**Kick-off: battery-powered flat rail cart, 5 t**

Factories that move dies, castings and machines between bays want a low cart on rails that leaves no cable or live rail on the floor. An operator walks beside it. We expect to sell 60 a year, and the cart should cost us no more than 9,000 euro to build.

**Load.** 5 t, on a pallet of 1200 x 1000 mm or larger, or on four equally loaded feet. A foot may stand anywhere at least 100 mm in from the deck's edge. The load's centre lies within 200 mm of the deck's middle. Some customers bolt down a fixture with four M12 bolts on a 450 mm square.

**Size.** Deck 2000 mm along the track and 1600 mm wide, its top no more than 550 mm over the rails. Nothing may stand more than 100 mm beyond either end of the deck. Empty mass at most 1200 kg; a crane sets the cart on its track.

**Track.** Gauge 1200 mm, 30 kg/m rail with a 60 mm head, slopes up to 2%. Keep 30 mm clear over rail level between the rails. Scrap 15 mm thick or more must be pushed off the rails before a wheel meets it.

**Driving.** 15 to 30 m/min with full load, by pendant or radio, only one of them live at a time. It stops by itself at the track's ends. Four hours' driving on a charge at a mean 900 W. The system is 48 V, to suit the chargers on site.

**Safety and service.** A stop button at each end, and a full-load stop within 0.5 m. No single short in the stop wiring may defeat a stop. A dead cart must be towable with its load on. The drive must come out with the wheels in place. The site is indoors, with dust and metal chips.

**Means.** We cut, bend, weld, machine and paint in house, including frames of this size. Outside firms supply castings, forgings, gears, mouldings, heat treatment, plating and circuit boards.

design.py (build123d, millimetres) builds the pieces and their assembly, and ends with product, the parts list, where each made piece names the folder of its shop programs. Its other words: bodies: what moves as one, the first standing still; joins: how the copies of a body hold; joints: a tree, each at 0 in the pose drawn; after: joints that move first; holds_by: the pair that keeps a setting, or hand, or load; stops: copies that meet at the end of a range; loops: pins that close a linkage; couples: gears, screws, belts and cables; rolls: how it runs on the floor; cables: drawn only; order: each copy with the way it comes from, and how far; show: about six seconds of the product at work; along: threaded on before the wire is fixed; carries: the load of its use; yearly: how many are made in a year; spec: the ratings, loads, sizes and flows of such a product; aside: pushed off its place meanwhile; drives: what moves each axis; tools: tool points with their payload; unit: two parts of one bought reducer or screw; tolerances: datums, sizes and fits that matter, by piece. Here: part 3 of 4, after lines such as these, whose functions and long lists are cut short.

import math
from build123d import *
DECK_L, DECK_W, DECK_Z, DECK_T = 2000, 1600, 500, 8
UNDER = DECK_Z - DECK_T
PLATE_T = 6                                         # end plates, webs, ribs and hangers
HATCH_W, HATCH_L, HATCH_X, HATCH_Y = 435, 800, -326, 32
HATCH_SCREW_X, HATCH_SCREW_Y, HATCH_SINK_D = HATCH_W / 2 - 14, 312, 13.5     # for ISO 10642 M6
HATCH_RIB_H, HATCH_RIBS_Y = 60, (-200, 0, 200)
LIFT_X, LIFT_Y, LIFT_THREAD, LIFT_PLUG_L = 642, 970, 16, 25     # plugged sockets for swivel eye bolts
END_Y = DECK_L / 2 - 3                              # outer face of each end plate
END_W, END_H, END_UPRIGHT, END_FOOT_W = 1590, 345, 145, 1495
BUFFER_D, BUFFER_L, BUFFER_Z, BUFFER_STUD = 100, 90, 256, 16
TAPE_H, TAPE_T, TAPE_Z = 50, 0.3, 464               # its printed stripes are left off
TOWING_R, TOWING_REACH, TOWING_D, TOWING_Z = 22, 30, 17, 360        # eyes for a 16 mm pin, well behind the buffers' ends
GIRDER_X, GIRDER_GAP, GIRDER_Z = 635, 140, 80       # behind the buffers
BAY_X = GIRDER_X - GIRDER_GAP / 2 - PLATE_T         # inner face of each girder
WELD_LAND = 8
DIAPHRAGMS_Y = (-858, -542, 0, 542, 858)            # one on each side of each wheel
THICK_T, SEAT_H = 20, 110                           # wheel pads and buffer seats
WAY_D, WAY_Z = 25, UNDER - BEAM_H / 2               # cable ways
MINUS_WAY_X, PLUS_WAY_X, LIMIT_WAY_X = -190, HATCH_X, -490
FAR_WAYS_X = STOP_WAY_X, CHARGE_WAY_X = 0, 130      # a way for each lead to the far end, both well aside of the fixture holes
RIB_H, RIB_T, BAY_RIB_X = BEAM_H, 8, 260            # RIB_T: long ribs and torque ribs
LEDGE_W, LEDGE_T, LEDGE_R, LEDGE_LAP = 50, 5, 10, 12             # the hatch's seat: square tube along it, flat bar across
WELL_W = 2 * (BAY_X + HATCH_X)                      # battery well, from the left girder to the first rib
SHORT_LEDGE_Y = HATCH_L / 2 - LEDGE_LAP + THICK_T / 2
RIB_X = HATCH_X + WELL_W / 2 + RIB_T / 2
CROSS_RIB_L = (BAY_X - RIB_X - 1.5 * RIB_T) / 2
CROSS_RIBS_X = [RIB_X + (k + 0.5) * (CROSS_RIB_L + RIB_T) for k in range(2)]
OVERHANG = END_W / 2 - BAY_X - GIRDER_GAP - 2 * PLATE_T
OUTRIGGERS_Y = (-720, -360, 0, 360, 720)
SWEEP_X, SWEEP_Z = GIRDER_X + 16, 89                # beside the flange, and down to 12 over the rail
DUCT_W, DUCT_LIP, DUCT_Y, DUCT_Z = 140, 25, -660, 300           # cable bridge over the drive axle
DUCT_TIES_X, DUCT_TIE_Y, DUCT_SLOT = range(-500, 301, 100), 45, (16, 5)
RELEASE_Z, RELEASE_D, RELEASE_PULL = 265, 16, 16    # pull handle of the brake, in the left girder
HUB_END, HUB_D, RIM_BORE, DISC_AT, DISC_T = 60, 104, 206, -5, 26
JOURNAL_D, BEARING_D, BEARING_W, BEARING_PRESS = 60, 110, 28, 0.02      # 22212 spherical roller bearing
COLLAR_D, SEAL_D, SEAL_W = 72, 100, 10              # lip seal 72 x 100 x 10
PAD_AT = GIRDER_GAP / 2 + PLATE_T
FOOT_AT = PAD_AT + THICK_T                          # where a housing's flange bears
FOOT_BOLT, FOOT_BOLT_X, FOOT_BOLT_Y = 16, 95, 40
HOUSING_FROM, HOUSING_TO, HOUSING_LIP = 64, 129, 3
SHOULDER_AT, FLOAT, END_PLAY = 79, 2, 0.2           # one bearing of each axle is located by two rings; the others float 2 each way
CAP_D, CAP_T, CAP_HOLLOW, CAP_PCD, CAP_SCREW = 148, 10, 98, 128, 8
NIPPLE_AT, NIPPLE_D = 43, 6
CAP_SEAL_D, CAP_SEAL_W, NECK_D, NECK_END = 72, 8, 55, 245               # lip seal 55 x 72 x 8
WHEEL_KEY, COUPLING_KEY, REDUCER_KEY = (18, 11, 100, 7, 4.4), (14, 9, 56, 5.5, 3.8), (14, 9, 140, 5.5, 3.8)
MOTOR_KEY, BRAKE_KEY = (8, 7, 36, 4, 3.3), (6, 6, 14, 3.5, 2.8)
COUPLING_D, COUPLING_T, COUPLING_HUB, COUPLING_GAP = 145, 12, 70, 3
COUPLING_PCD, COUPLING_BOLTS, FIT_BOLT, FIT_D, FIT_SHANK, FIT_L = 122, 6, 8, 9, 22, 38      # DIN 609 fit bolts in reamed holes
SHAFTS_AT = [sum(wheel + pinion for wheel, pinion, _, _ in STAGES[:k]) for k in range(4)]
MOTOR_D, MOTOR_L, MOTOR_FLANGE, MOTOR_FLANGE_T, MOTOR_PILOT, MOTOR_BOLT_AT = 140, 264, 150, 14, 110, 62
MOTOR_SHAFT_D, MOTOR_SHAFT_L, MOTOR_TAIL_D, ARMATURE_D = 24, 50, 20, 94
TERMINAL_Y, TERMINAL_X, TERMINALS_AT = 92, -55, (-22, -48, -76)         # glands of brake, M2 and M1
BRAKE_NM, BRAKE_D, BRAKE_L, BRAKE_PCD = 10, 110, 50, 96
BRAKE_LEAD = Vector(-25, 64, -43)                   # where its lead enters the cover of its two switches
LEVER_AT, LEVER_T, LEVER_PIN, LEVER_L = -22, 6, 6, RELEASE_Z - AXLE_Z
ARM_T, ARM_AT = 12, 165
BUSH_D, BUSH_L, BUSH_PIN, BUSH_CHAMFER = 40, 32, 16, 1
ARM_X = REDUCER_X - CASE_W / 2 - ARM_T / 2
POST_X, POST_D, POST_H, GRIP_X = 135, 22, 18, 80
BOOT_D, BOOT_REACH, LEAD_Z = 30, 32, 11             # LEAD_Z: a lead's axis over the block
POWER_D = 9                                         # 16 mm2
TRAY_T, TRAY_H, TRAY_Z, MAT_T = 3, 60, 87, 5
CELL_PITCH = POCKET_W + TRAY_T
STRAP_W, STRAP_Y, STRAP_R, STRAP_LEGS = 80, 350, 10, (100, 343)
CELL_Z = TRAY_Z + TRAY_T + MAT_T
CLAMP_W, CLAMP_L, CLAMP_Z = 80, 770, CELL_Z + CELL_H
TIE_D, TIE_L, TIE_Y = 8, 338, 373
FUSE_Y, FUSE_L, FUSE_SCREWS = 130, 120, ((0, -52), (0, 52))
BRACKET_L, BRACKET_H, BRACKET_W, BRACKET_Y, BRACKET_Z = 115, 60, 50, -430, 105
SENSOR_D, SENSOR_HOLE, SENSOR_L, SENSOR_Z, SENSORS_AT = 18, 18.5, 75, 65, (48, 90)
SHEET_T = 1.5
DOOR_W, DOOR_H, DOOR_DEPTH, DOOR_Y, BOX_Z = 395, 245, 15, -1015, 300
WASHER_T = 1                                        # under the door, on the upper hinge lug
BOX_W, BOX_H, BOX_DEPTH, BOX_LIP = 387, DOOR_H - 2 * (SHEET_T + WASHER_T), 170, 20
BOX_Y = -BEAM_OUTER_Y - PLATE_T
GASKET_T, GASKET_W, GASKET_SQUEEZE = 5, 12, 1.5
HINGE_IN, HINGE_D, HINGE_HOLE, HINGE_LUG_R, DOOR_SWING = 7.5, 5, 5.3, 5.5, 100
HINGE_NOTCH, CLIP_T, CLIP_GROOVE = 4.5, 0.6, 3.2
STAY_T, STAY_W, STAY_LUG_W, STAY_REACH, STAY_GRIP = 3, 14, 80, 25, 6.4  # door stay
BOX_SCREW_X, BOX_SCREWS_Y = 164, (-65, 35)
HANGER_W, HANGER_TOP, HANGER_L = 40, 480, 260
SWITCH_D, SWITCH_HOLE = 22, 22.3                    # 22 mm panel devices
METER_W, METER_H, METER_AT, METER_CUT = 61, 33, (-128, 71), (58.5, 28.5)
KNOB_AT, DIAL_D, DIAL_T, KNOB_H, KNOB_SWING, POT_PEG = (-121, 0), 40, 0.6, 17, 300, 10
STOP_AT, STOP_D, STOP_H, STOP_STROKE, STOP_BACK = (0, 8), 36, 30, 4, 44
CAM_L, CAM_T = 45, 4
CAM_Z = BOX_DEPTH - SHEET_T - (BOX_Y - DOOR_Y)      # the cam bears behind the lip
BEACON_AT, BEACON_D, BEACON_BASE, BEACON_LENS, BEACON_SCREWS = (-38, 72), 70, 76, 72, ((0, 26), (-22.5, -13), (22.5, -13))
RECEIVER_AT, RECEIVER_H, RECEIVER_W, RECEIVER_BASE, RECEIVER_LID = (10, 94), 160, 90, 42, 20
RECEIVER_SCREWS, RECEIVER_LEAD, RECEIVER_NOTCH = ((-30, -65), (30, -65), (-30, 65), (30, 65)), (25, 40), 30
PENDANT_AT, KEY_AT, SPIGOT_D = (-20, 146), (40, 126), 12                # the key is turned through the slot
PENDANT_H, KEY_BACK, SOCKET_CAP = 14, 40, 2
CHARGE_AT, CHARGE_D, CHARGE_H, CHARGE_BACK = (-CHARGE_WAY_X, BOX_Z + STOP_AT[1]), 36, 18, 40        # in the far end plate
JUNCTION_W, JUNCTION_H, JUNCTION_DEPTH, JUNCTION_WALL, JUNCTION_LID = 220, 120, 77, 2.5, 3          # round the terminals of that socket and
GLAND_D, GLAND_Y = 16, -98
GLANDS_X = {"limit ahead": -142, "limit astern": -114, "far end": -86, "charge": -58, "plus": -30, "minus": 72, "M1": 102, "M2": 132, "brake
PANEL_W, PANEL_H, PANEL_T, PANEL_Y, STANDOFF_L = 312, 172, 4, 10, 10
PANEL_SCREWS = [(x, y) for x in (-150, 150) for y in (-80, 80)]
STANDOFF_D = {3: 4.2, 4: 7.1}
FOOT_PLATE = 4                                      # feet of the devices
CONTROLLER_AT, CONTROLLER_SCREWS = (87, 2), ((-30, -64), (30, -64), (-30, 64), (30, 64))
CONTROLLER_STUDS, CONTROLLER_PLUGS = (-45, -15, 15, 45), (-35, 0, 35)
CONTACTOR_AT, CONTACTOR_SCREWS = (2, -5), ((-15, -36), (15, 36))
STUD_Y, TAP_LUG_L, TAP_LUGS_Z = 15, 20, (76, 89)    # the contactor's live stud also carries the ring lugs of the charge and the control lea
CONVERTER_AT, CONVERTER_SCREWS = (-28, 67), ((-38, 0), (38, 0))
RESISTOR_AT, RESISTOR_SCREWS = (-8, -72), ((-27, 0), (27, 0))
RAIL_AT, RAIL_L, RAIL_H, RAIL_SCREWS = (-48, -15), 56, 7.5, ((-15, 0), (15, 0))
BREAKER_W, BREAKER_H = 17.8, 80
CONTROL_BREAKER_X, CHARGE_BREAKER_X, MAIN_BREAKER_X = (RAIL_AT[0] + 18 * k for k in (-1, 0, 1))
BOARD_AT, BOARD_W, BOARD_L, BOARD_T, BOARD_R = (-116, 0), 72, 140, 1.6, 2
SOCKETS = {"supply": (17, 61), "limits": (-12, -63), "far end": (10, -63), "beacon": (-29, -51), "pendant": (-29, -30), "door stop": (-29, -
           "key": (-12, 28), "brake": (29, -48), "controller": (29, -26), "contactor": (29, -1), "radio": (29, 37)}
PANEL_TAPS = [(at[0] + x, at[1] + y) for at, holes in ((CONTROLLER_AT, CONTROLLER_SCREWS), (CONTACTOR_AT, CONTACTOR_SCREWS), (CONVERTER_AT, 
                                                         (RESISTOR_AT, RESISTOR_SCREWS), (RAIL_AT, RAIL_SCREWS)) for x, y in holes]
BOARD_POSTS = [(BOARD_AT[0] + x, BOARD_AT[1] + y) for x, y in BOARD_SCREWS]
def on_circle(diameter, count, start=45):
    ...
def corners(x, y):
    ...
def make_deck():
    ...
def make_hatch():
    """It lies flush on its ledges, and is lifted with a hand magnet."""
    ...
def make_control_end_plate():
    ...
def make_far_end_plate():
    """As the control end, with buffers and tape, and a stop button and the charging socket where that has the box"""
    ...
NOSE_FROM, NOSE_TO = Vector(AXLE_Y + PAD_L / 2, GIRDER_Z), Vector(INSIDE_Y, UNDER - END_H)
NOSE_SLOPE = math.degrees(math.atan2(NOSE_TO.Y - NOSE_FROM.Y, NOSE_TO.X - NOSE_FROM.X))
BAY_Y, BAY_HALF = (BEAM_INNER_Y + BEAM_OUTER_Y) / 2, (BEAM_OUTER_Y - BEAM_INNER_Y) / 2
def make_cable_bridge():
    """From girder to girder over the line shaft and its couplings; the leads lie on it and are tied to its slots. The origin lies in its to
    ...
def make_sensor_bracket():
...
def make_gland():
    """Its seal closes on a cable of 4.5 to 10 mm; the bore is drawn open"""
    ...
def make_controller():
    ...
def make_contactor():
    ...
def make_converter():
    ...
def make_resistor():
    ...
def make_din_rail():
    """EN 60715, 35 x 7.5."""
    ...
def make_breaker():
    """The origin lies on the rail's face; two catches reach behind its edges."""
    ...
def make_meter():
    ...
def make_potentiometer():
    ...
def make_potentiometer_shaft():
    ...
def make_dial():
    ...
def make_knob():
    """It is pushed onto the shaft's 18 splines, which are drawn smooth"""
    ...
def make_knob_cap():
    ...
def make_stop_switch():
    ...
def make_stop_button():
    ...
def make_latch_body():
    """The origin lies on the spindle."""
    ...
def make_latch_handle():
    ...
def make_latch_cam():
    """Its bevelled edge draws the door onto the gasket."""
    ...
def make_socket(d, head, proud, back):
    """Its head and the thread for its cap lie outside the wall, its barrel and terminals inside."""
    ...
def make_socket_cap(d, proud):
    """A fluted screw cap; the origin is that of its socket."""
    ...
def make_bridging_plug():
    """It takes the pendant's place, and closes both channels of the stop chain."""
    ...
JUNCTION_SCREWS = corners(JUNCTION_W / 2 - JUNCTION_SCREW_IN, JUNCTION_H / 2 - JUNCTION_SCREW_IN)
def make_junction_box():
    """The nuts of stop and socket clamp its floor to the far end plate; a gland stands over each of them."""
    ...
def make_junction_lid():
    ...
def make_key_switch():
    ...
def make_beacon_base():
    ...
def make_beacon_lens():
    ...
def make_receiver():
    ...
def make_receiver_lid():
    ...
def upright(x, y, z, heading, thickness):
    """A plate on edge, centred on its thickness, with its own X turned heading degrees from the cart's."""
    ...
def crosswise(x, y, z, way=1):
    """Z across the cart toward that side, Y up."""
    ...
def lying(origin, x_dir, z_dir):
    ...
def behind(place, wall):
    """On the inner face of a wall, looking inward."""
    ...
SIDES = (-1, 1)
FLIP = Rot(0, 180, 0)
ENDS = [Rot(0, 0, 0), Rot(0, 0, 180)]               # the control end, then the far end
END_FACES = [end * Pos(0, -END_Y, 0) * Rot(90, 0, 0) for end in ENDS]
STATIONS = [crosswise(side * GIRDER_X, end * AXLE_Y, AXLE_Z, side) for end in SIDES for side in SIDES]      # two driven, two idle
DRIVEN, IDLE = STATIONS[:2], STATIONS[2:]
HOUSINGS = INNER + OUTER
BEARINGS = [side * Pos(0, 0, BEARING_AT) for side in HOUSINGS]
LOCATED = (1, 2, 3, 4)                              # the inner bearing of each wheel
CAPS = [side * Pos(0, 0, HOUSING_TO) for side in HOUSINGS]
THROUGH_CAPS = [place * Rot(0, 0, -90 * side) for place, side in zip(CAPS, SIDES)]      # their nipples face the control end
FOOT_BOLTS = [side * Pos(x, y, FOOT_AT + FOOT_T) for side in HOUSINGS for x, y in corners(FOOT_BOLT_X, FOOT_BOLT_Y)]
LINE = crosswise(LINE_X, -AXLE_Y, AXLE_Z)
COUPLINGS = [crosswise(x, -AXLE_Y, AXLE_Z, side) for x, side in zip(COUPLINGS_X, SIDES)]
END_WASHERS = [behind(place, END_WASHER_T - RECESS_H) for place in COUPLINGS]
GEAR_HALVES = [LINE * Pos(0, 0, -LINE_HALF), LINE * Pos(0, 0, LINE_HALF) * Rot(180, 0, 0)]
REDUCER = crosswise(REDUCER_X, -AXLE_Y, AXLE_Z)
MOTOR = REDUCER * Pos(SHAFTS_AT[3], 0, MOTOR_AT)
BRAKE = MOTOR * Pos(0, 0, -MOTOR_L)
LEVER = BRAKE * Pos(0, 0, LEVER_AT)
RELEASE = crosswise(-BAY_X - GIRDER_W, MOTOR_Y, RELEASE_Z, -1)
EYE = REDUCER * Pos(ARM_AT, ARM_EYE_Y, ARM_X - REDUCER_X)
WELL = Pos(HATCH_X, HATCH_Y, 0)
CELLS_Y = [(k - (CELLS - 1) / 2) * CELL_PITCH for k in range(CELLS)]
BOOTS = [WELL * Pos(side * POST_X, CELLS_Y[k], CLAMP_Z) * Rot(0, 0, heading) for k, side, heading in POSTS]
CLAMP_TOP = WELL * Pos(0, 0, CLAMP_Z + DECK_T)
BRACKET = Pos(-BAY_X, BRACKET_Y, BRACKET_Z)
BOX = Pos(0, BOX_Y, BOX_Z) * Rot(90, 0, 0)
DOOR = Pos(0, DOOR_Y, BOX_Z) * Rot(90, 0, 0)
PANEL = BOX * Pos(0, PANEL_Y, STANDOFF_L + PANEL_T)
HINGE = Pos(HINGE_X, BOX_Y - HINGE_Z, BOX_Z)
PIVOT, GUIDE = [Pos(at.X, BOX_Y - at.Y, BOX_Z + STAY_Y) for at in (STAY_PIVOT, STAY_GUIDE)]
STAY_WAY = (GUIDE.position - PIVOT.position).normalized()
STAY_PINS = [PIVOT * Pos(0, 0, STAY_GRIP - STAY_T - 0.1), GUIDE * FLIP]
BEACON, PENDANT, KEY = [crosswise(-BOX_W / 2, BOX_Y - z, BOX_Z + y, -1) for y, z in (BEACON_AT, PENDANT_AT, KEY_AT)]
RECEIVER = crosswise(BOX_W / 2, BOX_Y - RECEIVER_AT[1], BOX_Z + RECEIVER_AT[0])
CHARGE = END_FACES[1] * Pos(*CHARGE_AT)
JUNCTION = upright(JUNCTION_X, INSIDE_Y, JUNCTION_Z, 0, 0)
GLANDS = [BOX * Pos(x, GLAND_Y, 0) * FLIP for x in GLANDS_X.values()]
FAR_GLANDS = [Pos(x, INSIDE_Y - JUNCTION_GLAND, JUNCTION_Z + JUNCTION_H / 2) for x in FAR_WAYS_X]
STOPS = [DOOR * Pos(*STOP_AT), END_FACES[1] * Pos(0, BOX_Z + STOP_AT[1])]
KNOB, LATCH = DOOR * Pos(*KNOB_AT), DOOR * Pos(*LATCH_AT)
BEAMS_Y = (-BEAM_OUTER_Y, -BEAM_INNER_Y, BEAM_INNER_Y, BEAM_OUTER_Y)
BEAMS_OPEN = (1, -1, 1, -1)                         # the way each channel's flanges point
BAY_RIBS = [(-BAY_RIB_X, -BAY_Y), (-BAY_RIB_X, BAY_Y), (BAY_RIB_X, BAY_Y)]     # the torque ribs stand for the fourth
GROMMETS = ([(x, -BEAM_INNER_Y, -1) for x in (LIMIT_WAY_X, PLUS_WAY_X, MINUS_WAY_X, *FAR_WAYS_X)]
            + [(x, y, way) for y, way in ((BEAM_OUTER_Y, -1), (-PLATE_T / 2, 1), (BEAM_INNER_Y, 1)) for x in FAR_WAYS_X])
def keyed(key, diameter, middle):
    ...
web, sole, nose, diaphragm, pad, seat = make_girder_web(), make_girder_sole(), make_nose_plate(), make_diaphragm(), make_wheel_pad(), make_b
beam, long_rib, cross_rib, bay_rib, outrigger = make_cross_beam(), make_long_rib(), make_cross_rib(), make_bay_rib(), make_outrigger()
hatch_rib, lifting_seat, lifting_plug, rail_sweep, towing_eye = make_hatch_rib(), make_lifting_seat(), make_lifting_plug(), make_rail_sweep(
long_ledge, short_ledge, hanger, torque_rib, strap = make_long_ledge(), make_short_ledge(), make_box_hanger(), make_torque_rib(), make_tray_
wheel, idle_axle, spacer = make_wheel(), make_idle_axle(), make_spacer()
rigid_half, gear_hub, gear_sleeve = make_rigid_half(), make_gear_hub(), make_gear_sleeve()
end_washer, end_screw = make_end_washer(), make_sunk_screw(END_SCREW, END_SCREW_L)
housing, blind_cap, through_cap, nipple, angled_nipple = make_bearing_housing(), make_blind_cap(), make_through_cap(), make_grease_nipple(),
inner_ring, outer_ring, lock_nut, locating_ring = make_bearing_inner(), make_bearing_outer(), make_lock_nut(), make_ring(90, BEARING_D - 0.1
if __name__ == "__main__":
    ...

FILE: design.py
    hub_seal, cap_seal = make_lip_seal(COLLAR_D, SEAL_D, SEAL_W), make_lip_seal(NECK_D, CAP_SEAL_D, CAP_SEAL_W)
    wheel_key, coupling_key = make_key(WHEEL_KEY), make_key(COUPLING_KEY)
    foot_bolt, foot_washer, cap_screw = make_hex_bolt(FOOT_BOLT, 40), make_ring(17, 30, 3), make_hex_bolt(CAP_SCREW, 25)
    fit_bolt, m8_nut, arm_bolt = make_fit_bolt(), make_nut(8, 13, 6.8, 2.4), make_hex_bolt(12, 35)
    motor_screw, brake_screw, hatch_screw = make_cap_screw(10, 30, 16, 8), make_cap_screw(6, 60, 10, 5), make_sunk_screw(6, 16)
    battery, tie_rod, m6_screw = make_battery(), make_tie_rod(), make_cap_screw(6, 12, 10, 5)
    divider, mat, boot = make_tray_divider(), make_battery_mat(), make_terminal_boot()
    buffer, tape, grommet, gland, gland_nut = make_buffer(), make_hazard_tape(), make_grommet(), make_gland(), make_nut(GLAND_D, 22, 5)
    sensor, sensor_nut, panel_nut = make_limit_switch(), make_nut(SENSOR_D, 24, 4), make_nut(SWITCH_D, 25, 4)
    long_m4_screw, short_m6_screw = make_pan_screw(4, 10, 8, 3.1), make_cap_screw(6, 10, 10, 5)
    m4_screw, m3_screw, e_clip = make_pan_screw(4, 8, 8, 3.1), make_pan_screw(3, 6, 5.6, 2.4), make_e_clip()
    panel_post, board_post = make_ring(4, STANDOFF_D[4], STANDOFF_L), make_ring(3, STANDOFF_D[3], STANDOFF_L)
    stop_switch, stop_button, breaker = make_stop_switch(), make_stop_button(), make_breaker()
    stay_lug, stay_pin = make_stay_lug(), make_stay_pin()
    nose_middle = (NOSE_FROM + NOSE_TO) / 2
    assembly = Compound(children=[
        Pos(0, 0, UNDER) * make_deck(),  # Deck-1
        WELL * Pos(0, 0, UNDER) * make_hatch(),  # Hatch-1
        *[WELL * upright(0, y, UNDER, 0, PLATE_T) * hatch_rib for y in HATCH_RIBS_Y],  # Hatch rib
        *[WELL * Pos(x, y, DECK_Z) * hatch_screw for x, y in corners(HATCH_SCREW_X, HATCH_SCREW_Y)],  # Hatch screw
        END_FACES[0] * Pos(0, UNDER, -PLATE_T) * make_control_end_plate(),  # Control end plate-1
        END_FACES[1] * Pos(0, UNDER, -PLATE_T) * make_far_end_plate(),  # Far end plate-1
        *[face * Pos(0, TAPE_Z) * tape for face in END_FACES],  # Hazard tape
        *[face * Pos(side * GIRDER_X, BUFFER_Z) * buffer for face in END_FACES for side in SIDES],  # Buffer
        *[end * Pos(BAY_X + PLATE_T / 2, -END_Y, TOWING_Z) * towing_eye for end in ENDS],  # Towing eye
        *[upright(side * (GIRDER_X + way * (GIRDER_GAP + PLATE_T) / 2), 0, UNDER, 90, PLATE_T) * web for way in SIDES for side in SIDES],  # Girder web
        *[Pos(side * GIRDER_X, 0, GIRDER_Z + WELD_LAND) * sole for side in SIDES],  # Girder sole
        *[upright(side * GIRDER_X, y, UNDER, 0, PLATE_T) * diaphragm for side in SIDES for y in DIAPHRAGMS_Y],  # Diaphragm
        *[end * Pos(side * GIRDER_X, -nose_middle.X, nose_middle.Y) * Rot(-NOSE_SLOPE, 0, 0) * Pos(0, 0, WELD_LAND) * nose for end in ENDS for side in SIDES],  # Nose plate
        *[face * Pos(side * GIRDER_X, BUFFER_Z, -PLATE_T - THICK_T) * seat for face in END_FACES for side in SIDES],  # Buffer seat
        *[Pos(side * GIRDER_X, end * LIFT_Y, UNDER - THICK_T) * Rot(0, 0, 90 - 90 * side) * lifting_seat for end in SIDES for side in SIDES],  # Lifting seat
        *[Pos(side * LIFT_X, end * LIFT_Y, DECK_Z) * lifting_plug for end in SIDES for side in SIDES],  # Lifting plug
        *[end * Pos(side * SWEEP_X, DIAPHRAGMS_Y[0] - PLATE_T, SWEEP_Z) * rail_sweep for end in ENDS for side in SIDES],  # Rail sweep
        *[side * Pos(0, 0, PAD_AT) * pad for side in HOUSINGS],  # Wheel pad
        *[lying((0, y, WAY_Z), (0, 0, -way), (1, 0, 0)) * beam for y, way in zip(BEAMS_Y, BEAMS_OPEN)],  # Cross beam
        *[upright(RIB_X + k * (CROSS_RIB_L + RIB_T), 0, UNDER, 90, RIB_T) * long_rib for k in range(2)],  # Long rib
        *[upright(x, 0, UNDER, 0, PLATE_T) * cross_rib for x in CROSS_RIBS_X],  # Cross rib
        *[upright(x, y, UNDER, 90, PLATE_T) * bay_rib for x, y in BAY_RIBS],  # Bay rib
        *[upright(ARM_X + way * (BUSH_L + RIB_T) / 2, -BAY_Y, UNDER, 90, RIB_T) * torque_rib for way in SIDES],  # Torque rib
        *[upright(side * (END_W / 2 - OVERHANG), y, UNDER, 90 - 90 * side, PLATE_T) * outrigger for side in SIDES for y in OUTRIGGERS_Y],  # Outrigger
        *[lying((HATCH_X + side * (WELL_W - LEDGE_W) / 2, 0, UNDER - LEDGE_W / 2), (-side, 0, 0), (0, 1, 0)) * long_ledge for side in SIDES],  # Long ledge
        *[WELL * crosswise(0, end * SHORT_LEDGE_Y, UNDER - LEDGE_W / 2) * short_ledge for end in SIDES],  # Short ledge
        *[upright(side * BOX_SCREW_X, BOX_Y + PLATE_T / 2, HANGER_TOP, 0, PLATE_T) * hanger for side in SIDES],  # Box hanger
        Pos(0, DUCT_Y, DUCT_Z) * make_cable_bridge(),  # Cable bridge-1
        BRACKET * make_sensor_bracket(),  # Sensor bracket-1
        *[WELL * Pos(0, end * STRAP_Y, TRAY_Z - PLATE_T) * strap for end in SIDES],  # Tray strap
        WELL * Pos(0, 0, TRAY_Z) * make_battery_tray(),  # Battery tray-1
        *[WELL * upright(0, y + CELL_PITCH / 2, TRAY_Z + TRAY_T, 0, TRAY_T) * divider for y in CELLS_Y[:-1]],  # Tray divider

        *[station * wheel for station in STATIONS],  # Wheel
        DRIVEN[0] * make_drive_axle(),  # Drive axle-1
        DRIVEN[1] * make_reducer_axle(),  # Reducer axle-1
        *[station * idle_axle for station in IDLE],  # Idle axle
        *[station * keyed(*WHEEL_KEYWAY) * wheel_key for station in STATIONS],  # Wheel key
        *[station * Pos(0, 0, HUB_END) * spacer for station in STATIONS],  # Spacer
        *[side * Pos(0, 0, FOOT_AT) * housing for side in HOUSINGS],  # Bearing housing
        *[side * Pos(0, 0, HOUSING_FROM + HOUSING_LIP + SEAL_W) * FLIP * hub_seal for side in HOUSINGS],  # Hub seal
        *[place * inner_ring for place in BEARINGS],  # Bearing inner ring
        *[place * outer_ring for place in BEARINGS],  # Bearing outer ring
        *[place * Pos(0, 0, BEARING_W) * lock_nut for place in BEARINGS],  # Lock nut
        *[BEARINGS[n - 1] * Pos(0, 0, z) * locating_ring for n in LOCATED for z in (-FLOAT, BEARING_W)],  # Locating ring
        *[place * through_cap for place in THROUGH_CAPS],  # Through cap
        *[place * Pos(0, 0, CAP_SEAL_AT + CAP_SEAL_W) * FLIP * cap_seal for place in CAPS[:2]],  # Cap seal
        *[place * blind_cap for place in CAPS[2:]],  # Blind cap
        *[place * Pos(x, y, CAP_T) * cap_screw for place in CAPS for x, y in on_circle(CAP_PCD, 4)],  # Cap screw
        *[place * Pos(0, NIPPLE_AT, CAP_T) * angled_nipple for place in THROUGH_CAPS],  # Angled nipple
        *[place * Pos(0, NIPPLE_AT, CAP_T) * nipple for place in CAPS[2:]],  # Grease nipple
        *[place * foot_washer for place in FOOT_BOLTS],  # Housing washer
        *[place * Pos(0, 0, 3) * foot_bolt for place in FOOT_BOLTS],  # Housing bolt

        LINE * make_line_shaft(),  # Line shaft-1
        *[place * rigid_half for place in COUPLINGS],  # Rigid half
        *[place * end_washer for place in END_WASHERS],  # End washer
        *[place * end_screw for place in END_WASHERS],  # End screw
        *[place * gear_hub for place in GEAR_HALVES],  # Gear hub
        *[place * gear_sleeve for place in GEAR_HALVES],  # Gear sleeve
        *[place * keyed(*way) * coupling_key for place, way in zip(DRIVEN + [LINE] * 2, STUB_KEYWAYS + LINE_KEYWAYS)],  # Coupling key
        *[place * Pos(x, y, COUPLING_T) * fit_bolt for place in COUPLINGS for x, y in FIT_HOLES],  # Coupling bolt
        *[behind(place * Pos(x, y), COUPLING_T) * m8_nut for place in COUPLINGS for x, y in FIT_HOLES],  # Coupling nut
        DRIVEN[1] * keyed(*REDUCER_KEYWAY) * make_key(REDUCER_KEY),  # Reducer key-1
        REDUCER * make_reducer_case(),  # Reducer case-1
        REDUCER * make_reducer_output(),  # Reducer output-1
        REDUCER * Pos(SHAFTS_AT[1], 0) * make_countershaft(0),  # Reducer slow shaft-1
        REDUCER * Pos(SHAFTS_AT[2], 0) * make_countershaft(1),  # Reducer fast shaft-1
        REDUCER * Pos(SHAFTS_AT[3], 0) * make_reducer_input(),  # Reducer input-1
        MOTOR * make_motor_stator(),  # Motor stator-1
        MOTOR * make_motor_armature(),  # Motor armature-1

        MOTOR * keyed(MOTOR_KEY, MOTOR_SHAFT_D, MOTOR_KEY_AT) * make_key(MOTOR_KEY),  # Motor key-1
        *[behind(MOTOR * Pos(x, y), MOTOR_FLANGE_T) * motor_screw for x, y in MOTOR_BOLTS],  # Motor screw
        BRAKE * make_brake_magnet(),  # Brake magnet-1
        BRAKE * make_brake_disc(),  # Brake disc-1
        LEVER * make_brake_lever(),  # Brake lever-1
        MOTOR * keyed(BRAKE_KEY, MOTOR_TAIL_D, BRAKE_KEY_AT) * make_key(BRAKE_KEY),  # Brake key-1
        *[behind(BRAKE * Pos(x, y), BRAKE_L) * brake_screw for x, y in on_circle(BRAKE_PCD, 3, 30)],  # Brake screw
        RELEASE * make_release_guide(),  # Release guide-1
        RELEASE * make_release_handle(),  # Release handle-1
        behind(RELEASE, GIRDER_W) * make_nut(RELEASE_D, 24, 8),  # Release nut-1
        EYE * Pos(0, 0, -ARM_T / 2) * make_torque_arm(),  # Torque arm-1
        EYE * make_torque_bush(),  # Torque bush-1
        *[behind(EYE * Pos(x, y), ARM_T / 2) * arm_bolt for x, y in ARM_BOLTS],  # Arm bolt
        behind(EYE, BUSH_L / 2 + RIB_T) * make_hex_bolt(BUSH_PIN, 70),  # Torque pin-1
        EYE * Pos(0, 0, BUSH_L / 2 + RIB_T) * make_nut(BUSH_PIN, 24, 14.8, 4.8),  # Torque nut-1

        *[WELL * Pos(0, y, TRAY_Z + TRAY_T) * mat for y in CELLS_Y],  # Battery mat
        *[WELL * Pos(0, y, CELL_Z) * battery for y in CELLS_Y],  # Battery
        *[place * boot for place in BOOTS],  # Terminal boot
        WELL * Pos(0, 0, CLAMP_Z) * make_battery_clamp(),  # Battery clamp-1
        *[CLAMP_TOP * Pos(0, end * TIE_Y, 16) * tie_rod for end in SIDES],  # Tie rod
        *[place * m8_nut for end in SIDES for place in (behind(WELL * Pos(0, end * TIE_Y, TRAY_Z), PLATE_T), WELL * Pos(0, end * TIE_Y, TRAY_Z), CLAMP_TOP * Pos(0, end * TIE_Y))],  # Tie nut
        CLAMP_TOP * Pos(0, FUSE_Y) * make_fuse_holder(),  # Main fuse-1
        *[CLAMP_TOP * Pos(x, y, 5) * m6_screw for x, y in CLAMP_TAPS],  # Clamp screw
        *[BRACKET * Pos(x, 0, SENSOR_Z - BRACKET_Z) * sensor for x in SENSORS_AT],  # Limit switch
        *[BRACKET * Pos(x, 0, z) * sensor_nut for z in (PLATE_T, -4) for x in SENSORS_AT],  # Limit switch nut
        *[lying((x, y, WAY_Z), (1, 0, 0), (0, way, 0)) * grommet for x, y, way in GROMMETS],  # Grommet

        BOX * make_box_shell(),  # Box shell-1
        lying((0, BOX_Y, BOX_Z + BOX_H / 2), (1, 0, 0), (0, 0, -1)) * make_box_roof(),  # Box roof-1
        lying((0, BOX_Y, BOX_Z - BOX_H / 2), (-1, 0, 0), (0, 0, 1)) * make_box_floor(),  # Box floor-1
        *[BOX * Pos(side * BOX_SCREW_X, y, SHEET_T) * short_m6_screw for side in SIDES for y in BOX_SCREWS_Y],  # Box screw
        *[BOX * Pos(x, PANEL_Y + y) * panel_post for x, y in PANEL_SCREWS],  # Panel standoff
        *[place * gland for place in GLANDS + FAR_GLANDS],  # Cable gland
        *[behind(place, wall) * gland_nut for places, wall in ((GLANDS, SHEET_T), (FAR_GLANDS, JUNCTION_WALL)) for place in places],  # Gland nut
        PANEL * Pos(0, 0, -PANEL_T) * make_mounting_panel(),  # Mounting panel-1
        *[PANEL * Pos(x, y) * long_m4_screw for x, y in PANEL_SCREWS],  # Panel screw
        PANEL * Pos(*CONTROLLER_AT) * make_controller(),  # Motor controller-1
        PANEL * Pos(*CONTACTOR_AT) * make_contactor(),  # Main contactor-1
        PANEL * Pos(*CONVERTER_AT) * make_converter(),  # Converter-1
        PANEL * Pos(*RESISTOR_AT) * make_resistor(),  # Precharge resistor-1
        PANEL * Pos(*RAIL_AT) * make_din_rail(),  # DIN rail-1
        *[PANEL * Pos(x, y, z) * m4_screw for (x, y), z in zip(PANEL_TAPS, [FOOT_PLATE] * 10 + [1] * 2)],  # Device screw
        PANEL * Pos(MAIN_BREAKER_X, RAIL_AT[1], RAIL_H) * breaker,  # Main breaker-1
        PANEL * Pos(CHARGE_BREAKER_X, RAIL_AT[1], RAIL_H) * breaker,  # Charge breaker-1
        PANEL * Pos(CONTROL_BREAKER_X, RAIL_AT[1], RAIL_H) * breaker,  # Control breaker-1
        *[PANEL * Pos(x, y, -PANEL_T) * board_post for x, y in BOARD_POSTS],  # Board standoff
        PANEL * Pos(*BOARD_AT, STANDOFF_L - PANEL_T) * make_relay_board(),  # Relay board-1
        *[PANEL * Pos(x, y, STANDOFF_L - PANEL_T + BOARD_T) * m3_screw for x, y in BOARD_POSTS],  # Board screw
        BEACON * make_beacon_base(),  # Beacon base-1
        BEACON * Pos(0, 0, BEACON_BASE) * make_beacon_lens(),  # Beacon lamp-1
        RECEIVER * make_receiver(),  # Radio receiver-1
        RECEIVER * Pos(0, 0, RECEIVER_BASE) * make_receiver_lid(),  # Receiver lid-1
        *[behind(place * Pos(x, y), SHEET_T) * long_m4_screw for place, holes in ((BEACON, BEACON_SCREWS), (RECEIVER, RECEIVER_SCREWS)) for x, y in holes],  # Side screw
        PENDANT * make_socket(SWITCH_D, 26, PENDANT_H, 20),  # Pendant socket-1
        PENDANT * make_bridging_plug(),  # Pendant socket cap-1
        KEY * make_key_switch(),  # Key switch-1
        CHARGE * make_socket(CHARGE_D, 44, CHARGE_H, CHARGE_BACK),  # Charging socket-1
        CHARGE * make_socket_cap(CHARGE_D, CHARGE_H),  # Charging socket cap-1
        behind(CHARGE, PLATE_T + JUNCTION_WALL) * make_nut(CHARGE_D, 41, 5),  # Charging socket nut-1
        JUNCTION * make_junction_box(),  # Junction box-1
        JUNCTION * Pos(0, 0, JUNCTION_DEPTH) * make_junction_lid(),  # Junction lid-1
        *[JUNCTION * Pos(x, y, JUNCTION_DEPTH + JUNCTION_LID) * long_m4_screw for x, y in JUNCTION_SCREWS],  # Lid screw
        *[behind(place, wall) * panel_nut for place, wall in ((PENDANT, SHEET_T), (KEY, SHEET_T), (STOPS[1], PLATE_T + JUNCTION_WALL), (STOPS[0], SHEET_T), (LATCH, SHEET_T))],  # Panel nut

        DOOR * make_door(),  # Door-1
        DOOR * Pos(0, 0, -SHEET_T - GASKET_T) * make_door_gasket(),  # Door gasket-1
        HINGE * make_hinge_rod(),  # Hinge rod-1
        HINGE * Pos(0, 0, BOX_H / 2) * make_ring(HINGE_HOLE, 10, WASHER_T),  # Hinge washer-1
        *[HINGE * Pos(0, 0, z) * Rot(0, 0, 90) * e_clip for z in (CLIP_AT, -CLIP_AT - CLIP_T)],  # Hinge clip
        *[place * Rot(0, 0, 180) * stay_lug for place in (PIVOT * Pos(0, 0, -STAY_T), GUIDE * Pos(0, 0, STAY_GRIP - 0.1 - STAY_T))],  # Stay lug
        lying(PIVOT.position, STAY_WAY, (0, 0, 1)) * make_door_stay(),  # Door stay-1
        *[place * stay_pin for place in STAY_PINS],  # Stay pin
        *[place * Pos(0, 0, -STAY_GRIP - CLIP_T) * Rot(0, 0, -90) * e_clip for place in STAY_PINS],  # Stay clip
        DOOR * Pos(*METER_AT) * make_meter(),  # Charge meter-1
        KNOB * make_potentiometer(),  # Potentiometer-1
        KNOB * make_potentiometer_shaft(),  # Potentiometer shaft-1
        KNOB * make_dial(),  # Dial-1
        KNOB * Pos(0, 0, DIAL_T) * make_nut(8, 13, 4),  # Potentiometer nut-1
        KNOB * make_knob(),  # Speed knob-1
        KNOB * Pos(0, 0, KNOB_H - 0.6) * make_knob_cap(),  # Knob cap-1
        *[place * stop_switch for place in STOPS],  # Emergency stop switch
        *[place * stop_button for place in STOPS],  # Emergency stop button
        LATCH * make_latch_body(),  # Latch body-1
        LATCH * make_latch_handle(),  # Latch handle-1
        LATCH * Pos(0, 0, CAM_Z) * make_latch_cam(),  # Latch cam-1
        behind(LATCH, CAM_T - CAM_Z) * make_ring(4.3, 12, 1),  # Latch washer-1
        behind(LATCH, CAM_T + 1 - CAM_Z) * long_m4_screw,  # Latch screw-1
    ])


# ================================================================ wiring
def spot(place, x=0, y=0, z=0):
    return (place * Pos(x, y, z)).position


def panel(x, y, height):
    return spot(PANEL, x, y, height)


def route(body, d, *way):
    """Points and directions along straight runs whose corners are rounded to over three diameters."""
    way = [Vector(p) for p in way]
    runs = [(b - a).normalized() for a, b in zip(way, way[1:])]
    points = [(way[0], runs[0])]
    for corner, before, after in zip(way[1:], runs, runs[1:]):
        tangent = 3.3 * d * math.tan(math.radians(before.get_angle(after)) / 2)
        points += [(corner - before * tangent, before), (corner + after * tangent, after)]
    points.append((way[-1], runs[-1]))
    kept = [points[0]] + [b for a, b in zip(points, points[1:]) if (b[0] - a[0]).length > 1]
    return [[body, [round(v, 2) for v in point], [round(v, 4) for v in direction]] for point, direction in kept]


def lead(d, finish, *way):
    return {"d": d, "finish": finish, "through": route("frame", d, *way)}


def door_lead(on_door, in_box):
    """A lead that hangs in a loop beside the hinge."""
    return {"d": 4, "finish": GREY, "through": route("door", 4, *on_door) + route("frame", 4, *in_box)}


def socket(name, height, dx=0, dy=0):
    """From a socket of the relay board straight out to that height over the panel."""
    x, y = BOARD_AT[0] + SOCKETS[name][0] + dx, BOARD_AT[1] + SOCKETS[name][1] + dy
    return [panel(x, y, STANDOFF_L - PANEL_T + BOARD_T), panel(x, y, height)]


def plug(at, x, y, top, height):
    """From a plug or stud of a device straight out to that height over the panel."""
    return [panel(at[0] + x, at[1] + y, top), panel(at[0] + x, at[1] + y, height)]


def gland_way(name, inside, lie):
    """Through a gland, from that height over the panel, and up behind the box to that height over the cable bridge."""
    x, y = GLANDS_X[name], DUCT_Y - DUCT_W / 2 - BEND_ROOM
    return [panel(x, GLAND_Y - PANEL_Y, inside), Vector(x, y, BOX_Z + GLAND_Y), Vector(x, y, DUCT_Z + lie)]


def along_bridge(name, inside, lie, lane, x):
    """On along the bridge in a lane of its own, and off its far edge at x."""
    return gland_way(name, inside, lie) + [(GLANDS_X[name], DUCT_Y + lane, DUCT_Z + lie), (x, DUCT_Y + lane, DUCT_Z + lie), (x, LEAVE_Y, DUCT_Z + lie), (x, LEAVE_Y, WAY_Z)]


def controller_lug(k):
    return panel(CONTROLLER_AT[0] + CONTROLLER_STUDS[k], CONTROLLER_AT[1] - 70, 40)


def contactor_lug(way, reach=0):
    return panel(CONTACTOR_AT[0], CONTACTOR_AT[1] + way * (41 + reach), 85)


def breaker_pole(x, way, height, reach=0):
    return panel(x, RAIL_AT[1] + way * (BREAKER_H / 2 + reach), height)


def tap_lead(k, x, height):
    """From a ring lug of its own on the contactor's live stud, over the breakers, and into one upper cage."""
    y, z = CONTACTOR_AT[1] + STUD_Y, TAP_LUGS_Z[k]
    return [panel(CONTACTOR_AT[0] - TAP_LUG_L, y, z), panel(x, y, z), *[breaker_pole(x, 1, h, reach) for h, reach in ((z, 20), (height, 20), (height, 0))]]


def post(k, reach=0):
    """The flank of a battery's post inside its boot, or a point that far along its lead."""
    return spot(BOOTS[k], POST_D / 2 + reach, 0, LEAD_Z)


def to_motor(name, inside, d, k):
    """Out through a gland, across the bridge, and down into the motor's terminal box."""
    end, z = spot(MOTOR, TERMINAL_X, TERMINAL_Y, TERMINALS_AT[k]), DUCT_Z + d / 2
    return gland_way(name, inside, d / 2) + [(GLANDS_X[name], DUCT_Y - DUCT_TIE_Y - 10, z), (end.X, DUCT_Y + DUCT_TIE_Y + 10, z), (end.X, LEAVE_Y, z), (end.X, LEAVE_Y, end.Z), end]


def to_far_end(name, inside, k, barrel):
    """Across the bridge on top of the battery leads, through grommets of its own, and down through a gland to the barrel of the stop or socket."""
    x, y, z = FAR_WAYS_X[k], spot(FAR_GLANDS[k]).Y, DUCT_Z + 1.5 * POWER_D
    return gland_way(name, inside, 1.5 * POWER_D) + [(GLANDS_X[name], DUCT_Y - DUCT_TIE_Y - 10, z), (x, DUCT_Y + DUCT_TIE_Y, z), (x, LEAVE_Y, z), (x, LEAVE_Y, WAY_Z),
                                                     (x, y, WAY_Z), (x, y, CHARGE_AT[1] + barrel / 2)]


def to_limit(name, k):
    x, dx = LIMIT_WAY_X + 8 * k - 4, 6 * k - 3
    sensor = [spot(BRACKET, SENSORS_AT[k], 0, z - BRACKET_Z) for z in (250, SENSOR_Z + SENSOR_L)]
    return socket("limits", 45, dx) + along_bridge(name, 45, 2.5, 10 * k - 55, x) + [(x, BRACKET_Y, WAY_Z)] + sensor


RED, BLACK, GREY, BLUE = "red rubber", "black rubber", "grey plastic", "blue plastic"
STUD_Z = 20                                         # terminals of the fuse, over the clamp
BEND_ROOM = 35
LEAVE_Y = DUCT_Y + DUCT_W / 2 + BEND_ROOM

# Supply rails. Each cage of a breaker takes one core; where leads meet, each has its own ring lug on an M8 stud.
#   48 V, 39 A rated and 70 A peak, 16 mm2: four 12 V 130 Ah blocks in series, 100 A fuse, 63 A main breaker,
#       main contactor, controller B+; back from controller B- to the first block.
#   48 V, 1.5 A, 1 mm2: the contactor's live stud, 4 A control breaker, key switch, then converter, charge meter and precharge resistor; back to B-.
#       The resistor fills the controller's capacitors at B+ as soon as the key is on, so the contactor closes on a few volts.
#   48 V, 15 A, 2 x 2.5 mm2: capped charging socket, 20 A charge breaker, the contactor's live stud and B-.
#   24 V, 1 A, 0.75 mm2: converter to the relay board.
# Loads and inputs
#   Motor: controller M1 and M2. Speed knob: the controller's throttle input. Direction: relays K2 and K3 to the controller.
#   Brake, 48 V 0.5 A: the controller's brake output, through both contacts of K4, by way of the motor's terminal box; 8 x 0.5 mm2 with its
#       two switches and the motor's thermal switch. K1 feeds the controller's enable input. Given a direction, the controller lifts the brake,
#       and drives once the brake-lifted switch has closed on its feedback input: a brake that stays on gets no drive.
#   Stop chain, in series whatever the key says: door stop, far stop, charging interlock, the pendant's stop button and the radio's stop relays.
#       Each opens two channels, one in the coils' +24 V and one in their return, so no one short bridges a stop, and a short between
#       the channels blows the board's fuse. Each channel has a lamp for the daily check. The far end's lead is screened, 4 x 0.75 mm2.
#       The brake's release switch and the motor's thermal switch lie in the +24 V channel too.
#       A bridging plug stands in for a pendant or receiver that is unplugged; a receiver that is plugged in needs its transmitter on.
#   The key picks the station whose start, ahead and astern count. K1 holds itself through the key, so at off the contactor opens,
#       and B+ can't keep the converter alive through the precharge resistor.
#   The chain feeds the start relay K1, and through it the contactor and K4: when it opens, the motor loses its supply, the brake's coil
#       is cut off and its springs close it. Start passes the contactor's mirror contact, so a welded contactor bars the next start.
#       It also passes the rest contacts of K2 and K3, so a held direction bars it too. A diode ahead of the contactor and K4 keeps
#       an open return channel off the enable input.
#   Limit switches: each in series with one direction relay. Beacon: on while either is closed.
CABLES = [
    *[lead(POWER_D, BLACK, post(k), post(k + 1)) for k in (0, 2, 4)],
    lead(POWER_D, RED, post(7), post(7, 55), spot(CLAMP_TOP, 0, CELLS_Y[3], STUD_Z), spot(CLAMP_TOP, 0, FUSE_Y + FUSE_L / 2 - 16, STUD_Z)),
    lead(POWER_D, RED, breaker_pole(MAIN_BREAKER_X, -1, 40), *along_bridge("plus", 40, POWER_D / 2, -30, PLUS_WAY_X), (PLUS_WAY_X, -290, WAY_Z),
         spot(CLAMP_TOP, 0, -200, STUD_Z), spot(CLAMP_TOP, 0, FUSE_Y - FUSE_L / 2 + 16, STUD_Z)),
    lead(POWER_D, BLACK, controller_lug(1), *along_bridge("minus", 40, POWER_D / 2, 30, MINUS_WAY_X), (MINUS_WAY_X, -390, WAY_Z), post(6, 55), post(6)),
    lead(POWER_D, RED, breaker_pole(MAIN_BREAKER_X, 1, 34), breaker_pole(MAIN_BREAKER_X, 1, 34, 44), contactor_lug(1, 33), contactor_lug(1)),
    lead(POWER_D, RED, contactor_lug(-1), contactor_lug(-1, 56), controller_lug(0) - Vector(0, 0, 34), controller_lug(0)),
    lead(POWER_D, RED, controller_lug(2), *to_motor("M1", 40, POWER_D, 2)),
    lead(POWER_D, BLACK, controller_lug(3), *to_motor("M2", 40, POWER_D, 1)),
    lead(7.5, GREY, *socket("brake", 106), panel(-40, -85, 106), *to_motor("brake", 106, 7.5, 0)),
    lead(7, GREY, spot(MOTOR, BRAKE_LEAD.X, TERMINAL_Y, sum(TERMINALS_AT) / 3 - 42), spot(BRAKE, BRAKE_LEAD.X, TERMINAL_Y, BRAKE_LEAD.Z), spot(BRAKE, *BRAKE_LEAD)),
    lead(5, BLACK, *to_limit("limit ahead", 0)),
    lead(5, BLACK, *to_limit("limit astern", 1)),
    lead(7, BLACK, *socket("far end", 45), *to_far_end("far end", 45, 0, 20)),
    lead(5, GREY, *[spot(STOPS[1], 0, 0, -STOP_BACK - reach) for reach in (0, 20)], *[spot(CHARGE, 0, 0, -z) for z in (STOP_BACK + 20, CHARGE_BACK)]),
    lead(POWER_D, BLACK, breaker_pole(CHARGE_BREAKER_X, -1, 40), *to_far_end("charge", 40, 1, CHARGE_D - 4)),
    lead(4, GREY, *socket("supply", 46), *plug(CONVERTER_AT, -27, 0, 28, 46)[::-1]),
    lead(5, GREY, *socket("contactor", 100), *plug(CONTACTOR_AT, -15, 0, 80, 100)[::-1]),
    lead(5, GREY, *socket("controller", 110, dy=3), *plug(CONTROLLER_AT, CONTROLLER_PLUGS[0], 40, 66, 110)[::-1]),
    lead(4, GREY, *socket("controller", 110, dy=-3), panel(60, -5, 110), *plug(CONTROLLER_AT, CONTROLLER_PLUGS[2], 40, 66, 110)[::-1]),
    lead(6, GREY, *socket("radio", 132, dy=4), panel(90, 60, 132), spot(RECEIVER, -RECEIVER_LEAD[0], RECEIVER_LEAD[1], -45), spot(RECEIVER, -RECEIVER_LEAD[0], RECEIVER_LEAD[1], -4)),
    lead(4, GREY, *socket("beacon", BEACON_AT[1] - STANDOFF_L - PANEL_T), spot(BEACON, z=-4)),
    lead(6, GREY, *socket("pendant", PENDANT_AT[1] - STANDOFF_L - PANEL_T), spot(PENDANT, z=-20)),
    lead(4, GREY, *socket("key", KEY_AT[1] - STANDOFF_L - PANEL_T - 6), spot(KEY, -6, -2, -KEY_BACK)),
    lead(3.3, RED, *tap_lead(0, CHARGE_BREAKER_X - 4, 26)),
    lead(3.3, BLACK, breaker_pole(CHARGE_BREAKER_X, 1, 44), breaker_pole(CHARGE_BREAKER_X, 1, 44, 14), breaker_pole(CHARGE_BREAKER_X, 1, 120, 14),
         *plug(CONTROLLER_AT, CONTROLLER_STUDS[1] + 3, -44, 46, 120)[::-1]),
    lead(3, RED, *tap_lead(1, CONTROL_BREAKER_X, 35)),
    lead(3, RED, breaker_pole(CONTROL_BREAKER_X, -1, 35), breaker_pole(CONTROL_BREAKER_X, -1, 35, 14), breaker_pole(CONTROL_BREAKER_X, -1, 90, 14),
         panel(-105, -40, 90), spot(KEY, 0, -6, -90), spot(KEY, 0, -6, -KEY_BACK)),
    lead(3, RED, spot(KEY, 0, 6, -KEY_BACK), spot(KEY, 0, 6, -65), panel(-105, 62, 112), *plug(CONVERTER_AT, 20, 11, 28, 112)[::-1]),
    lead(3, RED, spot(KEY, 6, 0, -KEY_BACK), spot(KEY, 6, 0, -110), *plug(RESISTOR_AT, -14, 0, 21, 126)[::-1]),
    lead(3, RED, *plug(RESISTOR_AT, 14, 0, 21, 60), *plug(CONTROLLER_AT, CONTROLLER_STUDS[0], -44, 46, 60)[::-1]),
    lead(3, BLUE, *plug(CONTROLLER_AT, CONTROLLER_STUDS[1] - 3, -44, 46, 78), panel(35, 77, 78), *plug(CONVERTER_AT, 26, 11, 28, 52)[::-1]),
    door_lead([spot(DOOR, *METER_AT, -14), spot(DOOR, *METER_AT, -32), spot(DOOR, -148, 90, -32)],
              [panel(-148, 90, 100), *plug(CONVERTER_AT, 14, 11, 28, 100)[::-1]]),
    door_lead([spot(KNOB, z=-SHEET_T - 14), spot(KNOB, z=-34), spot(DOOR, -135, -20, -34), spot(DOOR, -135, -45, -34)],
              [panel(-118, -55, 120), panel(-118, 0, 120), panel(-60, 10, 142), *plug(CONTROLLER_AT, CONTROLLER_PLUGS[1], 40, 66, 142)[::-1]]),
    door_lead([spot(STOPS[0], z=-STOP_BACK), spot(STOPS[0], z=-STOP_BACK - 22), spot(DOOR, -100, -25, -22), spot(DOOR, -128, -25, -22), spot(DOOR, -128, -75, -22)],
              [panel(-130, -85, 95), panel(-130, -30, 95), *socket("door stop", 95)[::-1]]),
    # A wire rope from the pull handle to the brake's lever
    {"d": 3, "finish": "stainless steel", "through": [[body, at, [1, 0, 0]] for body, at in (("brake release", spot(RELEASE, z=-RELEASE_L)),
                                                                                           ("brake lever", spot(LEVER, 0, LEVER_L, -LEVER_T / 2 - 1)))]},
]


# ================================================================ the product
def copies(piece, *numbers):
    return [f"{piece}-{n}" for n in numbers]


def span(piece, first, last):
    return copies(piece, *range(first, last + 1))


def put(what, way=None, travel=0):
    what = [what] if isinstance(what, str) else what
    return {"put": what, "from": list(way), "travel": travel} if way else {"put": what}


def steer(what, *path):
    """What goes in by several straight moves; they are listed from its place outward."""
    return {"put": what, "path": [list(move) for move in path]}


def group(name, *steps):
    return {"group": name, "steps": list(steps)}


def made(folder, material, finish):
    return {"folder": folder, "material": material, "finish": finish}


def bought(name, finish, material, grams, threads=()):
    piece = {"bought": name, "finish": finish, "material": material, "grams": grams}
    return {**piece, "threads": list(threads)} if threads else piece


def thread(male, d, pitch, start, end, at=(0, 0)):
    return {"male": male, "d": d, "pitch": pitch, "from": [*at, start], "to": [*at, end]}


def joined(kind, firsts, seconds):
    return [[a, b, kind] for a, b in zip(firsts, seconds)]


UP, DOWN, LEFT, RIGHT, FRONT, BACK = (0, 0, 1), (0, 0, -1), (-1, 0, 0), (1, 0, 0), (0, -1, 0), (0, 1, 0)
AXLES = ["Drive axle-1", "Reducer axle-1"] + copies("Idle axle", 1, 2)
CAP_NAMES = copies("Through cap", 1, 2) + span("Blind cap", 1, 6)
NIPPLE_NAMES = copies("Angled nipple", 1, 2) + span("Grease nipple", 1, 6)


def wheel_set(k):
    """Wheel set k, built on the bench from the wheel outward."""
    side = SIDES[(k - 1) % 2]
    steps = [put(AXLES[k - 1]), put(f"Wheel key-{k}", (0, side, 0), 20), put(f"Wheel-{k}", (side, 0, 0), 200), put(f"Spacer-{k}", (side, 0, 0), 80)]
    for n, way in ((k, (-side, 0, 0)), (k + 4, (side, 0, 0))):
        reach = 340 if n <= 2 else 80
        rings = [put(f"Locating ring-{2 * LOCATED.index(n) + side}", way, reach) for side in (1, 2)] if n in LOCATED else []
        steps += [group(f"housing {n}", put(f"Bearing housing-{n}"), put(f"Hub seal-{n}", way, 70)), put(f"@housing {n}", way, reach), *rings[:1],
                  put([f"Bearing inner ring-{n}", f"Bearing outer ring-{n}"], way, reach), put(f"Lock nut-{n}", way, reach), *rings[1:]]
        if n <= 2:
            steps += [group(f"cap {n}", put(CAP_NAMES[n - 1]), put(f"Cap seal-{n}", [-v for v in way], 30)), put(f"@cap {n}", way, reach)]
        else:
            steps.append(put(CAP_NAMES[n - 1], way, 30))
        steps.append(put(span("Cap screw", 4 * n - 3, 4 * n) + [NIPPLE_NAMES[n - 1]], way, 30))
    if k == 1:
        steps += [put("Coupling key-1", FRONT, 20), put("Rigid half-1", RIGHT, 90), put("End washer-1", RIGHT, 20), put("End screw-1", RIGHT, 45)]
    return group(f"wheel set {k}", *steps)


# The frame is welded on the upturned deck; after its last weld the wheel pads are machined, and it is painted. The wheel sets centre themselves
# in their saddles by their weight, and the cart is turned over once the drive is in. The ways below are those of the standing cart.
FRAME_STEPS = [
    put("Deck-1"), put(copies("Girder web", 1, 2), DOWN, 50), put(span("Lifting seat", 1, 4), DOWN, 420), put(span("Diaphragm", 1, 10) + span("Buffer seat", 1, 4), DOWN, 420),
    put(copies("Rail sweep", 1, 2), FRONT, 20), put(copies("Rail sweep", 3, 4), BACK, 20),
    put(copies("Girder sole", 1, 2) + span("Nose plate", 1, 4), DOWN, 100), put("Girder web-3", LEFT, 100), put("Girder web-4", RIGHT, 100),
    put(copies("Long rib", 1, 2), DOWN, 150), put(copies("Long ledge", 1, 2), DOWN, 420), put(copies("Short ledge", 1, 2), DOWN, 60),
    put(copies("Cross beam", 2, 3), DOWN, 420), put(copies("Cross rib", 1, 2), DOWN, 150),
    put(["Bay rib-1"] + copies("Torque rib", 1, 2), FRONT, 120), put(copies("Bay rib", 2, 3), BACK, 80), put("Cross beam-1", FRONT, 240), put("Cross beam-4", BACK, 240),
    put(copies("Wheel pad", 1, 3, 6, 8), RIGHT, 50), put(copies("Wheel pad", 2, 4, 5, 7), LEFT, 50), put("Cable bridge-1", FRONT, 450),
    put(span("Outrigger", 1, 10), DOWN, 30), put(copies("Box hanger", 1, 2), FRONT, 30), put("Sensor bracket-1", RIGHT, 30), put(copies("Tray strap", 1, 2), DOWN, 380),
    group("tray", put("Battery tray-1"), put(span("Tray divider", 1, 3), UP, 70)), put("@tray", UP, 460), put("Control end plate-1", FRONT, 30), put("Far end plate-1", BACK, 30),
    put("Towing eye-1", FRONT, 30), put("Towing eye-2", BACK, 30)]
WELDS = [[b, a, "weld"] for a, others in {                      # fillets, stitched along the deck and unbroken round the hatch's seat; their beads are left off
    "Deck-1": span("Girder web", 1, 4) + span("Cross beam", 1, 4) + span("Long rib", 1, 2) + span("Cross rib", 1, 2) + span("Bay rib", 1, 3) + span("Torque rib", 1, 2)
    + span("Diaphragm", 1, 10) + span("Outrigger", 1, 10) + span("Lifting seat", 1, 4) + span("Short ledge", 1, 2) + ["Control end plate-1", "Far end plate-1"],
    "Girder web-1": span("Diaphragm", 1, 5) + copies("Buffer seat", 1, 4) + copies("Nose plate", 1, 4) + copies("Wheel pad", 1, 3) + span("Cross beam", 1, 4) + copies("Lifting seat", 1, 3)
    + span("Tray strap", 1, 2) + ["Girder sole-1", "Long ledge-1", "Cable bridge-1", "Sensor bracket-1", "Control end plate-1", "Far end plate-1"],
    "Girder web-2": span("Diaphragm", 6, 10) + copies("Buffer seat", 2, 3) + copies("Nose plate", 2, 3) + copies("Wheel pad", 2, 4) + span("Cross beam", 1, 4) + copies("Lifting seat", 2, 4)
    + ["Girder sole-2", "Cross rib-2", "Cable bridge-1", "Control end plate-1", "Far end plate-1"],
    "Girder web-3": copies("Diaphragm", 1, 2, 4, 5) + copies("Buffer seat", 1, 4) + copies("Nose plate", 1, 4) + copies("Wheel pad", 5, 7) + span("Outrigger", 1, 5)
    + copies("Lifting seat", 1, 3) + ["Girder sole-1", "Control end plate-1", "Far end plate-1"],
    "Girder web-4": copies("Diaphragm", 6, 7, 9, 10) + copies("Buffer seat", 2, 3) + copies("Nose plate", 2, 3) + copies("Wheel pad", 6, 8) + span("Outrigger", 6, 10)
    + copies("Lifting seat", 2, 4) + ["Girder sole-2", "Control end plate-1", "Far end plate-1"],
    **{diaphragm: [sweep] for diaphragm, sweep in zip(copies("Diaphragm", 1, 6, 10, 5), span("Rail sweep", 1, 4))},
    "Cross beam-1": ["Bay rib-1"] + copies("Torque rib", 1, 2) + copies("Box hanger", 1, 2),
    "Cross beam-2": ["Bay rib-1"] + copies("Torque rib", 1, 2) + copies("Long rib", 1, 2) + copies("Long ledge", 1, 2),
    "Cross beam-3": copies("Bay rib", 2, 3) + copies("Long rib", 1, 2) + copies("Long ledge", 1, 2),
    "Cross beam-4": copies("Bay rib", 2, 3),
    "Long rib-1": copies("Tray strap", 1, 2) + ["Cross rib-1", "Long ledge-2"],
    "Long rib-2": copies("Cross rib", 1, 2),
    **{ledge: copies("Short ledge", 1, 2) for ledge in copies("Long ledge", 1, 2)},
    "Battery tray-1": copies("Tray strap", 1, 2) + span("Tray divider", 1, 3),
    "Hatch-1": span("Hatch rib", 1, 3),
    "Control end plate-1": ["Towing eye-1"], "Far end plate-1": ["Towing eye-2"],
    "Box shell-1": ["Box roof-1", "Box floor-1"], "Door-1": ["Stay lug-1"], "Box roof-1": ["Stay lug-2"]}.items() for b in others]

REDUCER_PARTS = ["Reducer case-1", "Reducer output-1", "Reducer slow shaft-1", "Reducer fast shaft-1", "Reducer input-1"]

# Each of reducer, motor and line shaft goes in, and comes out, with the wheel sets bolted in place.
DRIVE_STEPS = [
    put("Reducer key-1", BACK, 20), steer(REDUCER_PARTS, (-245, 0, 0), (0, 0, -320)),
    group("torque arm", put("Torque arm-1"), put("Torque bush-1", RIGHT, 40)), steer(["@torque arm"], (0, 260, 0), (0, 0, -340)),
    steer(copies("Arm bolt", 1, 2), (-90, 0, 0), (0, 0, -270)),
    steer(["Torque pin-1"], (-90, 0, 0), (0, 260, 0), (0, 0, -320)), steer(["Torque nut-1"], (35, 0, 0), (0, 260, 0), (0, 0, -320)),
    group("motor", put(["Motor stator-1", "Motor armature-1"]), put(["Motor key-1", "Brake key-1"], BACK, 20),
          put(["Brake magnet-1", "Brake disc-1", "Brake lever-1"], LEFT, 40), put(span("Brake screw", 1, 3), LEFT, 70)),
    steer(["@motor"], (-60, 0, 0), (0, 0, -300)),
    *[steer(copies("Motor screw", *pair), (-40, 0, 0), (0, 30 * way, 0), (0, 0, -230)) for pair, way in zip(((1, 4), (2, 3)), SIDES)],
    put("Coupling key-2", BACK, 20), put("Rigid half-2", LEFT, 90), put("End washer-2", LEFT, 20), put("End screw-2", LEFT, 45),
    group("line shaft", put("Line shaft-1"), put(copies("Coupling key", 3, 4), BACK, 20),
          put(["Gear hub-1", "Gear sleeve-1"], LEFT, 80), put(["Gear hub-2", "Gear sleeve-2"], RIGHT, 80)), put("@line shaft", DOWN, 250),
    *[steer([f"{piece}-{first + k}" for k in half], (side * out, 0, 0), (0, side * aside, 0), (0, 0, -230)) for piece, out in (("Coupling bolt", 40), ("Coupling nut", -20))
      for first, side in zip((0, COUPLING_BOLTS), SIDES) for half, aside in (((1, 2, 6), 70), ((3, 4, 5), -70))],
    put(["Release guide-1", "Release handle-1"], LEFT, 200), steer(["Release nut-1"], (30, 0, 0), (0, -60, 0), (0, 0, -290))]
BREAKERS = ["Main breaker-1", "Charge breaker-1", "Control breaker-1"]
PANEL_GROUP = group(
    "panel", put("Mounting panel-1"), put(span("Board standoff", 1, 6), BACK, 20),
    put(["Motor controller-1", "Main contactor-1", "Converter-1", "Precharge resistor-1", "DIN rail-1"], FRONT, 20),
    put(span("Device screw", 1, len(PANEL_TAPS)), FRONT, 100), *[put(breaker, FRONT, 20) for breaker in BREAKERS],
    put("Relay board-1", FRONT, 30), put(span("Board screw", 1, 6), FRONT, 20))
BOX_GROUP = group(
    "box", put("Box shell-1"), group("roof", put("Box roof-1"), put("Stay lug-2", DOWN, 30)), put("@roof", UP, 40), put("Box floor-1", DOWN, 40), put(span("Panel standoff", 1, 4), BACK, 20),
    put(span("Cable gland", 1, len(GLANDS)), BACK, 20), steer(span("Gland nut", 1, len(GLANDS)), (0, -20, 0), (-10, 0, 30), (0, -200, 0)))
JUNCTION_GROUP = group(
    "junction", put("Junction box-1"), put(span("Cable gland", len(GLANDS) + 1, len(GLANDS) + 2), UP, 20),
    steer(span("Gland nut", len(GLANDS) + 1, len(GLANDS) + 2), (0, 0, -15), (0, -80, 0)))
DOOR_GROUP = group(
    "door", put("Door-1"), put("Stay lug-1", BACK, 30), put("Door gasket-1", BACK, 50), put("Charge meter-1", FRONT, 30), put(["Potentiometer-1", "Potentiometer shaft-1"], BACK, 30),
    put("Dial-1", FRONT, 20), put("Potentiometer nut-1", FRONT, 20), put("Speed knob-1", FRONT, 20), put("Knob cap-1", FRONT, 10),
    put(["Emergency stop switch-1", "Emergency stop button-1"], FRONT, 60), put(["Latch body-1", "Latch handle-1"], FRONT, 40),
    put(copies("Panel nut", 4, 5), BACK, 50), put("Latch cam-1", BACK, 10), put("Latch washer-1", BACK, 10), put("Latch screw-1", BACK, 20),
    put("Door stay-1", BACK, 40), put("Stay pin-1", UP, 15), put("Stay clip-1", BACK, 15))
DOOR_PARTS = ["Door-1", "Door gasket-1", "Stay lug-1", "Stay pin-1", "Stay clip-1", "Charge meter-1", "Potentiometer-1", "Dial-1", "Potentiometer nut-1",
              "Emergency stop switch-1", "Latch body-1"] + copies("Panel nut", 4, 5)
LATCH_PARTS, KNOB_PARTS = ["Latch handle-1", "Latch cam-1", "Latch washer-1", "Latch screw-1"], ["Potentiometer shaft-1", "Speed knob-1", "Knob cap-1"]
